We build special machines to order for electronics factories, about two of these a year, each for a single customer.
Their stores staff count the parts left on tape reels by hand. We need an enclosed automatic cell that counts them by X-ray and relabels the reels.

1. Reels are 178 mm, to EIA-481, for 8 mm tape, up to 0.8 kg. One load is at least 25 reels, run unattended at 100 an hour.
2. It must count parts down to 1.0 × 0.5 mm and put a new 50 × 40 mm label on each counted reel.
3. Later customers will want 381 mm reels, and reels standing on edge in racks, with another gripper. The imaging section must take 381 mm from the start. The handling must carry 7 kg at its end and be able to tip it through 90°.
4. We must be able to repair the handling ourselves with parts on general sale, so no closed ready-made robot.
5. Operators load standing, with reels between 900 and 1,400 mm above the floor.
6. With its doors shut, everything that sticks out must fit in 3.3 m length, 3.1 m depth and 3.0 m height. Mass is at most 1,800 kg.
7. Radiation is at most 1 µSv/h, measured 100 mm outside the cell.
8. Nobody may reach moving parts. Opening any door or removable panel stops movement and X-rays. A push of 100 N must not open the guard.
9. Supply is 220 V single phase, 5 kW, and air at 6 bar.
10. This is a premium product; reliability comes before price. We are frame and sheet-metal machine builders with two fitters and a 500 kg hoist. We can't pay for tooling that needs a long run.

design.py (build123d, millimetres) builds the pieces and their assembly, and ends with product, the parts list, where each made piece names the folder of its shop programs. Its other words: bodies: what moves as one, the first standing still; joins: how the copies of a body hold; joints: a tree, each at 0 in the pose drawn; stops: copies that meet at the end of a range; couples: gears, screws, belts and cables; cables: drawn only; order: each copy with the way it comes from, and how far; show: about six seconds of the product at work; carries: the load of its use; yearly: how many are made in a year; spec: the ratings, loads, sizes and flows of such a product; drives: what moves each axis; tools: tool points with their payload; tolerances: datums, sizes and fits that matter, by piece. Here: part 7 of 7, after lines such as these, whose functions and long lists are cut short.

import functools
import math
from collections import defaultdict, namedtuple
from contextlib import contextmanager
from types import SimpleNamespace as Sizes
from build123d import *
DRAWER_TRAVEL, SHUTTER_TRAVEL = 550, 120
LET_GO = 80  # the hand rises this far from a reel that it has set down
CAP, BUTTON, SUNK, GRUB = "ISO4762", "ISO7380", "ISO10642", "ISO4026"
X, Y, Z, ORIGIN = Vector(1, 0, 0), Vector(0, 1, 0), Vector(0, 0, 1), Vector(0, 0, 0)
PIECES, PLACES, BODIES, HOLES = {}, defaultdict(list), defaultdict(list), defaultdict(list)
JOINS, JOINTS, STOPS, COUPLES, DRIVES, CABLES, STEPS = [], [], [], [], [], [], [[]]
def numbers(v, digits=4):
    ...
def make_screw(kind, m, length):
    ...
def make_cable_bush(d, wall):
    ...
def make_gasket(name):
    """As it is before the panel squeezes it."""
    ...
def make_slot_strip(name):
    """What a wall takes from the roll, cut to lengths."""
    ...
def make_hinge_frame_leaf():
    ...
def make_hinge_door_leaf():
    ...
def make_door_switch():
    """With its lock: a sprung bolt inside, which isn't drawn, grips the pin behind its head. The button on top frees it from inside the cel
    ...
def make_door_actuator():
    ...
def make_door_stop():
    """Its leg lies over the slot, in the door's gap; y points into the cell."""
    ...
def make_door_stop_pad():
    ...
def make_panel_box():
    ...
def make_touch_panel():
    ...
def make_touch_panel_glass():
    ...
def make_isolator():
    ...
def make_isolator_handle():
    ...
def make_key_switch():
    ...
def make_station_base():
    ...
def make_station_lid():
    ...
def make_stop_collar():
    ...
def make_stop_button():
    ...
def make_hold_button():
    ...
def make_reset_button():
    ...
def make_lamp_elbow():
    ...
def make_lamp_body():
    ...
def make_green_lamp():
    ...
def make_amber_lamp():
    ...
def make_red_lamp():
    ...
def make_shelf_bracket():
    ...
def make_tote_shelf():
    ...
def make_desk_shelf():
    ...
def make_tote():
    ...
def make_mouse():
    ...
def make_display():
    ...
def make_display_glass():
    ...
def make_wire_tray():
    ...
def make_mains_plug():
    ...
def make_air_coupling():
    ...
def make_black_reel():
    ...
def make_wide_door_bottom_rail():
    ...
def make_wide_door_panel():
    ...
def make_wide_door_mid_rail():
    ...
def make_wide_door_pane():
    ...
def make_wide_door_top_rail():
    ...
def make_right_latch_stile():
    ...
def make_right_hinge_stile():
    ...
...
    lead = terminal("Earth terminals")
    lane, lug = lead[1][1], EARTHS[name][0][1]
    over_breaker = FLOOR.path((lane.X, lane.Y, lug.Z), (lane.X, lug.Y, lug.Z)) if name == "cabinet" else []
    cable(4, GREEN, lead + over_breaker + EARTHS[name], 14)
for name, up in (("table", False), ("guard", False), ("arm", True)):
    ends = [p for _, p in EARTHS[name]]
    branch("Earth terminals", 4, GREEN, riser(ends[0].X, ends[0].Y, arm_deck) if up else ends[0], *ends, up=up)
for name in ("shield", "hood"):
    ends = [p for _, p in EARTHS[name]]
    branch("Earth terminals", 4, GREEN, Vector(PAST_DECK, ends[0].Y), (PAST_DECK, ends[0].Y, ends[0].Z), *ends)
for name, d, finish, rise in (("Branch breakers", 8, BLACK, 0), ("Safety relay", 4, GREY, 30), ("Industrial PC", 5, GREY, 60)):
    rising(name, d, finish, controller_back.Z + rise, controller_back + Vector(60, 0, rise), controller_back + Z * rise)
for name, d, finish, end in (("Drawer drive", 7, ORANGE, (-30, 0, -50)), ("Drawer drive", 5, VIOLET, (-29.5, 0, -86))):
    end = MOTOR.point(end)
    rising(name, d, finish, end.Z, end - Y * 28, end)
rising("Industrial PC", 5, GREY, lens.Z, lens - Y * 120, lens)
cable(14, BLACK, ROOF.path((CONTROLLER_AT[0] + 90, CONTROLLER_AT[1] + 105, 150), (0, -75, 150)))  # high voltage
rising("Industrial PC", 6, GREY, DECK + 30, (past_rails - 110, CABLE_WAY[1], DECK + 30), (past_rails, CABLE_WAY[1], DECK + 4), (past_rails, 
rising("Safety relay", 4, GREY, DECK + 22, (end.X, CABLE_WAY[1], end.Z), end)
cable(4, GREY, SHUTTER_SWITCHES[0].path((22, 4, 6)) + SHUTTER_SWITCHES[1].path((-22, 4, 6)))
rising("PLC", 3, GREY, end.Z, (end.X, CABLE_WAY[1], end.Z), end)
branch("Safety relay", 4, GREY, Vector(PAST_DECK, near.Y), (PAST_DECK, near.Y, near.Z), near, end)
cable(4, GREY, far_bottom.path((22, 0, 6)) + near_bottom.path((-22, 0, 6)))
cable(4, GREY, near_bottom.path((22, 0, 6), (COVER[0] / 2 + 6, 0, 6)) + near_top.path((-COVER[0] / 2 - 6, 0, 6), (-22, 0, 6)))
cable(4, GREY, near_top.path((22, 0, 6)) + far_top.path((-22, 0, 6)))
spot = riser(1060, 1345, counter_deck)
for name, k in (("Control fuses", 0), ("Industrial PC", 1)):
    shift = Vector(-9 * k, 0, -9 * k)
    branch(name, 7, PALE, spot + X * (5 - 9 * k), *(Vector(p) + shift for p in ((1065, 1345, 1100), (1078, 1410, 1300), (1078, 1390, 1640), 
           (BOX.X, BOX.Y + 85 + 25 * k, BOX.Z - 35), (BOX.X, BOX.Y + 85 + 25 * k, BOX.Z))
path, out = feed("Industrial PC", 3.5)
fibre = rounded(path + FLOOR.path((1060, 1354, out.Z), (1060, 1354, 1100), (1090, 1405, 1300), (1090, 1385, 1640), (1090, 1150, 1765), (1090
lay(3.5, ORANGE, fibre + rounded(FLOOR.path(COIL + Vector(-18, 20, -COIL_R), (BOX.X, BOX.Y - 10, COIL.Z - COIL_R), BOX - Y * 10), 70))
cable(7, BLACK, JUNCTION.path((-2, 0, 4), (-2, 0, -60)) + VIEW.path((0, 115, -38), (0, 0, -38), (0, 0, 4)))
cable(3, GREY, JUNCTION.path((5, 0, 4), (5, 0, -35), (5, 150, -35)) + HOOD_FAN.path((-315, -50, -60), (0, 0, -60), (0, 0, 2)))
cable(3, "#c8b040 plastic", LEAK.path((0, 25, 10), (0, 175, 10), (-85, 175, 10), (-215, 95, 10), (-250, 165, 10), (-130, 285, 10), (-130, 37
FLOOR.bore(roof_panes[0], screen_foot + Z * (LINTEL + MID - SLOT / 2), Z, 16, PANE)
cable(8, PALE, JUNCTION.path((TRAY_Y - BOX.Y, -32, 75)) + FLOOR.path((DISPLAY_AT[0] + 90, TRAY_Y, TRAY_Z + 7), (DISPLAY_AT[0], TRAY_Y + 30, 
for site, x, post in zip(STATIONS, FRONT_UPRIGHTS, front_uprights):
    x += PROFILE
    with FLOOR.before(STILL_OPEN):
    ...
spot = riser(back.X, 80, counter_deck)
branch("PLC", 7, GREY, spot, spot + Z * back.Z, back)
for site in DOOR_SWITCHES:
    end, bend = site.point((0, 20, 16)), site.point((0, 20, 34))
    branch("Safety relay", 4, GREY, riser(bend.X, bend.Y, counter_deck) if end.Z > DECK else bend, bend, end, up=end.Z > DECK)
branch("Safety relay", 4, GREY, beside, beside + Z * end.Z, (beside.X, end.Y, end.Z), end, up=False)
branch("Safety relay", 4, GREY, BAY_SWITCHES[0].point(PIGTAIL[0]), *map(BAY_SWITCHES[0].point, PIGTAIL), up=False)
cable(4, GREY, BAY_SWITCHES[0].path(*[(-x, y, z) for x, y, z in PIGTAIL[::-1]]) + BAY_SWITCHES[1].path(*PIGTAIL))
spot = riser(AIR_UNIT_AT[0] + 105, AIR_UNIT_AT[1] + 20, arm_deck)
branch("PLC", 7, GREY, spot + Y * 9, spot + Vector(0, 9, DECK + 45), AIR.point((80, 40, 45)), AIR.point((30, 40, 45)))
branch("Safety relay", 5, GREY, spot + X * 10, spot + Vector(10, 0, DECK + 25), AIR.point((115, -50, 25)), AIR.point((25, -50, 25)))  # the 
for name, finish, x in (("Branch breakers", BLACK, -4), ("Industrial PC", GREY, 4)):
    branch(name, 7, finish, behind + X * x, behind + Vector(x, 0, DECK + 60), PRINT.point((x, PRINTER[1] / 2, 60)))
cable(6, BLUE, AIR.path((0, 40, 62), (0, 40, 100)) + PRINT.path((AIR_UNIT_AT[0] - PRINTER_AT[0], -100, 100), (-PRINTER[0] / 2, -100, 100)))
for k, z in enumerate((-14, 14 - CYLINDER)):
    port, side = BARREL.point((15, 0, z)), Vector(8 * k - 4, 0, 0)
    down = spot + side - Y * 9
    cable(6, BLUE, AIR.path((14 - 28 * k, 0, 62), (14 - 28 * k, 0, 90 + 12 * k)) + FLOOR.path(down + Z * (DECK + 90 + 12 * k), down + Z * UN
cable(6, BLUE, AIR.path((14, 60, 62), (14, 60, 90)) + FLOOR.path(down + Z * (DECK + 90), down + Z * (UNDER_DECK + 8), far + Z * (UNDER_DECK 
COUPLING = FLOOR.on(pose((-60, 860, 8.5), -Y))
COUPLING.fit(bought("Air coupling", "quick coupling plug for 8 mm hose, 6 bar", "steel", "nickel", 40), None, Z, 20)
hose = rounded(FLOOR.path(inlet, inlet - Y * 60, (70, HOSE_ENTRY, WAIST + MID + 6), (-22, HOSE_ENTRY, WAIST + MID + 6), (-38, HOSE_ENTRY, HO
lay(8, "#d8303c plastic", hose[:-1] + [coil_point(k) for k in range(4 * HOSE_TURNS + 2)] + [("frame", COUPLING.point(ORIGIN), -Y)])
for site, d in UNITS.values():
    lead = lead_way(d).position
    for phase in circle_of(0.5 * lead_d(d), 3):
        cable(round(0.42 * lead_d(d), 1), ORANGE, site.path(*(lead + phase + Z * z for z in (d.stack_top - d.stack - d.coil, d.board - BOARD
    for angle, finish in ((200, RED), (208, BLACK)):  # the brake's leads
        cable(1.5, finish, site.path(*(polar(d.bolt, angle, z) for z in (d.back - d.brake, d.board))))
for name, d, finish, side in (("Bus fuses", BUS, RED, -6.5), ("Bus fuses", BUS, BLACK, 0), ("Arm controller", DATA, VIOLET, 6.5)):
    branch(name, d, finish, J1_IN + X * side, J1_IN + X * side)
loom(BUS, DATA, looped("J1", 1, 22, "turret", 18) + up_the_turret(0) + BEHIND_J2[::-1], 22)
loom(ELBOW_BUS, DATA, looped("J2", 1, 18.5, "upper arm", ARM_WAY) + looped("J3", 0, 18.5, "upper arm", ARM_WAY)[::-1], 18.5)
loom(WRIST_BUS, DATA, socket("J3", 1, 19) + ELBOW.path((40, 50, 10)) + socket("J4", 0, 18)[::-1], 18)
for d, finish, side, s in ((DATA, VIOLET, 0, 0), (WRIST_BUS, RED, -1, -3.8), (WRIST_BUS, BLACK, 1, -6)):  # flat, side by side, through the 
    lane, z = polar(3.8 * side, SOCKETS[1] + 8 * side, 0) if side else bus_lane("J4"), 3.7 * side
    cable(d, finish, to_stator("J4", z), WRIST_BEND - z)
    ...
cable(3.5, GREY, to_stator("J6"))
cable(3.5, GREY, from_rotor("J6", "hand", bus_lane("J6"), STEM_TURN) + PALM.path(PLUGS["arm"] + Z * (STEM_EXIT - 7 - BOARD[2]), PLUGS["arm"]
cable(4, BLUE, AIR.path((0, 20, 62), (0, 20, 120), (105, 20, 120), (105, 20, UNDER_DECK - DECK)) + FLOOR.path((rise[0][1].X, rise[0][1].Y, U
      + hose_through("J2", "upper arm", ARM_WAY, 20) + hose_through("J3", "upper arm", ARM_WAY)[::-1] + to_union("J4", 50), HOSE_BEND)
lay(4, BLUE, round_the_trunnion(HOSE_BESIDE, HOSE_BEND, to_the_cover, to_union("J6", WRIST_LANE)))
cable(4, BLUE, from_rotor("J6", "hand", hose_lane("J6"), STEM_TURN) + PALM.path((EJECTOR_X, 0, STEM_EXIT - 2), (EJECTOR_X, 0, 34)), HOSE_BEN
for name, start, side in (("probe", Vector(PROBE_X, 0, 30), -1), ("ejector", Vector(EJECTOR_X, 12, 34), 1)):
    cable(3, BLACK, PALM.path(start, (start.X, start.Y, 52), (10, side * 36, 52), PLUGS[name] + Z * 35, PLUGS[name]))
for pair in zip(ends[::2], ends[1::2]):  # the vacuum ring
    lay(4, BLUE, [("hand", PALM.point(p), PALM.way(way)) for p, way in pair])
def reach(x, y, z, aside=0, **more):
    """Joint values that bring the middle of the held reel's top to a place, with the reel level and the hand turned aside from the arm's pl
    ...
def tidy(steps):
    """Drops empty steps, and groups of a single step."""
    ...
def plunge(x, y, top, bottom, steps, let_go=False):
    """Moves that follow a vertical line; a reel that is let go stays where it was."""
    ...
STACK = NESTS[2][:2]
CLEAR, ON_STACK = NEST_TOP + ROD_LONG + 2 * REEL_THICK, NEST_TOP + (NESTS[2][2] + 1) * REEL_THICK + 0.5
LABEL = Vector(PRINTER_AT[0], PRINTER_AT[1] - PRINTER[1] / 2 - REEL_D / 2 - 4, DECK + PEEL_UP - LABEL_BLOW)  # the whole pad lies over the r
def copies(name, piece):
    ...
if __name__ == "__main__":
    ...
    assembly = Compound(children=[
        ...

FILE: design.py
        *copies("Door stop", make_door_stop()),  # Door stop
        *copies("Door stop pad", make_door_stop_pad()),  # Door stop pad
        *copies("Door switch", make_door_switch()),  # Door switch
        *copies("Wide door bottom rail", make_wide_door_bottom_rail()),  # Wide door bottom rail
        *copies("Wide door panel", make_wide_door_panel()),  # Wide door panel
        *copies("Wide door panel gasket", make_gasket("Wide door panel gasket")),  # Wide door panel gasket
        *copies("Wide door mid rail", make_wide_door_mid_rail()),  # Wide door mid rail
        *copies("Wide door pane", make_wide_door_pane()),  # Wide door pane
        *copies("Wide door pane gasket", make_gasket("Wide door pane gasket")),  # Wide door pane gasket
        *copies("Wide door top rail", make_wide_door_top_rail()),  # Wide door top rail
        *copies("Right latch stile", make_right_latch_stile()),  # Right latch stile
        *copies("Right hinge stile", make_right_hinge_stile()),  # Right hinge stile
        *copies("Door actuator", make_door_actuator()),  # Door actuator
        *copies("ISO10642 M5x20", make_screw(SUNK, 5, 20)),  # ISO10642 M5x20
        *copies("Hinge frame leaf", make_hinge_frame_leaf()),  # Hinge frame leaf
        *copies("Hinge door leaf", make_hinge_door_leaf()),  # Hinge door leaf
        *copies("ISO10642 M5x16", make_screw(SUNK, 5, 16)),  # ISO10642 M5x16
        *copies("Left hinge stile", make_left_hinge_stile()),  # Left hinge stile
        *copies("Left latch stile", make_left_latch_stile()),  # Left latch stile
        *copies("Narrow door bottom rail", make_narrow_door_bottom_rail()),  # Narrow door bottom rail
        *copies("Narrow door pane", make_narrow_door_pane()),  # Narrow door pane
        *copies("Narrow door pane gasket", make_gasket("Narrow door pane gasket")),  # Narrow door pane gasket
        *copies("Narrow door top rail", make_narrow_door_top_rail()),  # Narrow door top rail
        *copies("Short hinge stile", make_short_hinge_stile()),  # Short hinge stile
        *copies("Short latch stile", make_short_latch_stile()),  # Short latch stile
        *copies("End door bottom rail", make_end_door_bottom_rail()),  # End door bottom rail
        *copies("End door panel", make_end_door_panel()),  # End door panel
        *copies("End door panel gasket", make_gasket("End door panel gasket")),  # End door panel gasket
        *copies("End door mid rail", make_end_door_mid_rail()),  # End door mid rail
        *copies("End door pane", make_end_door_pane()),  # End door pane
        *copies("End door pane gasket", make_gasket("End door pane gasket")),  # End door pane gasket
        *copies("End door top rail", make_end_door_top_rail()),  # End door top rail
        *copies("Panel box", make_panel_box()),  # Panel box
        *copies("Touch panel", make_touch_panel()),  # Touch panel
        *copies("Touch panel glass", make_touch_panel_glass()),  # Touch panel glass
        *copies("Station base", make_station_base()),  # Station base
        *copies("Station lid", make_station_lid()),  # Station lid
        *copies("Stop collar", make_stop_collar()),  # Stop collar
        *copies("Stop button", make_stop_button()),  # Stop button
        *copies("Hold button", make_hold_button()),  # Hold button
        *copies("Reset button", make_reset_button()),  # Reset button
        *copies("ISO4762 M4x60", make_screw(CAP, 4, 60)),  # ISO4762 M4x60
        *copies("Isolator", make_isolator()),  # Isolator
        *copies("Isolator handle", make_isolator_handle()),  # Isolator handle
        *copies("Key switch", make_key_switch()),  # Key switch
        *copies("Lamp elbow", make_lamp_elbow()),  # Lamp elbow
        *copies("Lamp body", make_lamp_body()),  # Lamp body
        *copies("Green lamp", make_green_lamp()),  # Green lamp
        *copies("Amber lamp", make_amber_lamp()),  # Amber lamp
        *copies("Red lamp", make_red_lamp()),  # Red lamp
        *copies("Front slot strip", make_slot_strip("Front slot strip")),  # Front slot strip
        *copies("Left slot strip", make_slot_strip("Left slot strip")),  # Left slot strip
        *copies("Shelf bracket", make_shelf_bracket()),  # Shelf bracket
        *copies("Shelf bearer", make_shelf_bearer()),  # Shelf bearer
        *copies("Tote shelf", make_tote_shelf()),  # Tote shelf
        *copies("Desk shelf", make_desk_shelf()),  # Desk shelf
        *copies("Tote", make_tote()),  # Tote
        *copies("Black reel", make_black_reel()),  # Black reel
        *copies("Mouse", make_mouse()),  # Mouse
        *copies("Display plate", make_display_plate()),  # Display plate
        *copies("Cable bush 14x8", make_cable_bush(14, 8)),  # Cable bush 14x8
        *copies("Display", make_display()),  # Display
        *copies("Display glass", make_display_glass()),  # Display glass
        *copies("Wire tray", make_wire_tray()),  # Wire tray
        *copies("Mains plug", make_mains_plug()),  # Mains plug
        *copies("Cable bush 30x18", make_cable_bush(30, 18)),  # Cable bush 30x18
        *copies("Cable bush 14x3", make_cable_bush(14, 3)),  # Cable bush 14x3
        *copies("Air coupling", make_air_coupling()),  # Air coupling
    ])

product = {
    "name": "X-ray reel counting cell",
    "yearly": 2,

    "pieces": PIECES,
    "bodies": {"frame": BODIES["frame"], **BODIES},
    "joins": JOINS,
    "joints": JOINTS,  # the arm has its whole ranges; within them the controller's safety-rated zones keep hand and reel off guard, counter and printer
    "stops": STOPS,
    "couples": COUPLES,
    "drives": DRIVES,
    "tools": [{"on": flange, "at": numbers(HAND.point(ORIGIN)), "payload_kg": 7}],
    # Mains, 220 V 25 A: plug, lockable isolator outside the guard, cord grip, main breaker, filter. From there the two contactors feed the drive supply. Breakers of 6 A
    #   feed the control supply, the printer and, behind the contactors, the X-ray controller, which feeds the tube by its high-voltage cable.
    # Earth: the mains cord's 4 mm2 earth core passes the isolator unswitched and lands on the earth terminals. From there go a wire each to filter, drive supply, control
    #   supply, cabinet, cover, table, guard, shield, hood and the arm's pedestal, and the earth cores of the printer's and the X-ray controller's cords: 13 of 16 ways.
    # Drive bus, 48 V 63 A, from the drive supply by two cores of 16 mm2. A fuse of 10 A feeds the drawer drive (motor and encoder cable to the drawer motor). One of 50 A
    #   feeds red and black cores from board to board through the arm, each board fusing what leaves it: 10 mm2 to J1 and J2, 2.5 mm2 to J3, 1 mm2 to J4, J5 and J6.
    #   The controller holds the arm to 2.4 kW. Each board drives its motor by the three orange leads (4, 2.5 and 1 mm2 for peaks of 80, 35 and 15 A) and its brake by
    #   a red and a black one. It reads two absolute encoder rings, the motor's and the output's, so the joint's angle is known at power-up; J6 keeps which of its two turns
    #   it is on in the board's memory, behind its brake. J5 has all of this in its housed servo, whose encoder counts turns without a battery, as the drawer's does.
    # Controls, 24 V 20 A, from the control supply through the control fuses: safety relay 4 A, PLC 4 A, arm controller 6 A, PC 6 A, cabinet fan 1 A, and 6 A by a pale cable
    #   to the junction box with monitor, leak probe, hood fan and roof display. The violet cable beside the bus is EtherCAT P: its four screened cores carry the data, safe
    #   torque off and safe position (FSoE), and 24 V 3 A for brakes and hand. Bus and air cross J4 by a slip ring with a rotary union, and J5 in a slack coil. J6's board ends the
    #   bus: its tool I/O socket gives 24 V, 0 V, the outputs SUCK and BLOW and the inputs PROBE and VACUUM, through a second slip ring and union, to the hand board, which serves
    #   the probe and the ejector's two valves and vacuum switch. Grey cables: detector, camera, printer and X-ray controller to the PC; touch screen, the air unit's valves
    #   and the shutter's reed switch to the PLC, which moves the drawer only with the shutter open, and lowers the shutter only with the drawer home.
    # Stop circuit, two channels into the safety relay: two stop buttons, five door switches, three lift-out panel switches, four service cover switches, and the arm controller's
    #   zone monitor, which checks each joint's two encoders against each other. Its first output takes the torque off and drops the contactors, so that drives and tube
    #   lose power and the brakes close. Its second drops the dump valve: the air is vented, and the rod lock's spring holds the shutter where it is. A blue button resets;
    #   the PLC frees the lock only once the cylinder has its pressure back. Its third output drives the stack light, amber while the tube is on, and monitors that lamp's
    #   current. Its fourth is the X-ray controller's interlock, which also needs the key switch, a working amber lamp and both shutter switches, which are off
    #   from 2 mm of lift, 18 mm before the mouth opens: with the shutter up the tube is off, but arm and drawer run.
    #   Its fifth frees the five door locks, after a stop or the yellow hold button: only with the torque off, the arm controller reporting standstill, and 3 s gone by
    #   for the drawer to coast to rest.
    # Air, 6 bar: coiled hose, air unit, and from its valves the shutter cylinder, its rod lock, the label pad and the hand's ejector. Its check valve keeps a reel at a stop;
    #   its blow-off valve lets supply air into the cups to free the reel.
    "cables": CABLES,
    "tolerances": {"together": [["Pedestal", "Arm deck"]]},
    "carries": [{"on": [shelves[0]], "newtons": 400}],
    "order": tidy(STEPS[0]),
    "show": [
        {"move": reach(*(LABEL + Vector(210, -80, 350)), aside=90), "seconds": 0.6},
        {"move": reach(*(LABEL + Vector(210, -80, 0)), aside=90), "seconds": 0.5},
        {"move": reach(*(LABEL + Vector(100, -20, 0)), aside=90), "seconds": 0.2, "steady": True},
        {"move": reach(*LABEL, aside=90), "seconds": 0.3},
        {"move": {"shutter": SHUTTER_TRAVEL}, "seconds": 0.7},
        {"move": reach(*(LABEL + Vector(100, -20, 0)), aside=90), "seconds": 0.3},
        {"move": reach(*(LABEL + Vector(210, -80, 0)), aside=90), "seconds": 0.2, "steady": True},
        {"move": reach(*(LABEL + Vector(300, 20, 440)), aside=90, J4=70) | {"drawer": DRAWER_TRAVEL / 2}, "seconds": 1},
        {"move": reach(*STACK, CLEAR + 150) | {"drawer": DRAWER_TRAVEL}, "seconds": 1.1},
        {"move": reach(*STACK, CLEAR), "seconds": 0.5},
        *plunge(*STACK, CLEAR, ON_STACK, 4),
        *plunge(*STACK, ON_STACK, ON_STACK + LET_GO, 5, let_go=True),
    ],
    "spec": {"grams": 1400000, "volts": 220, "watts": 5000},
}
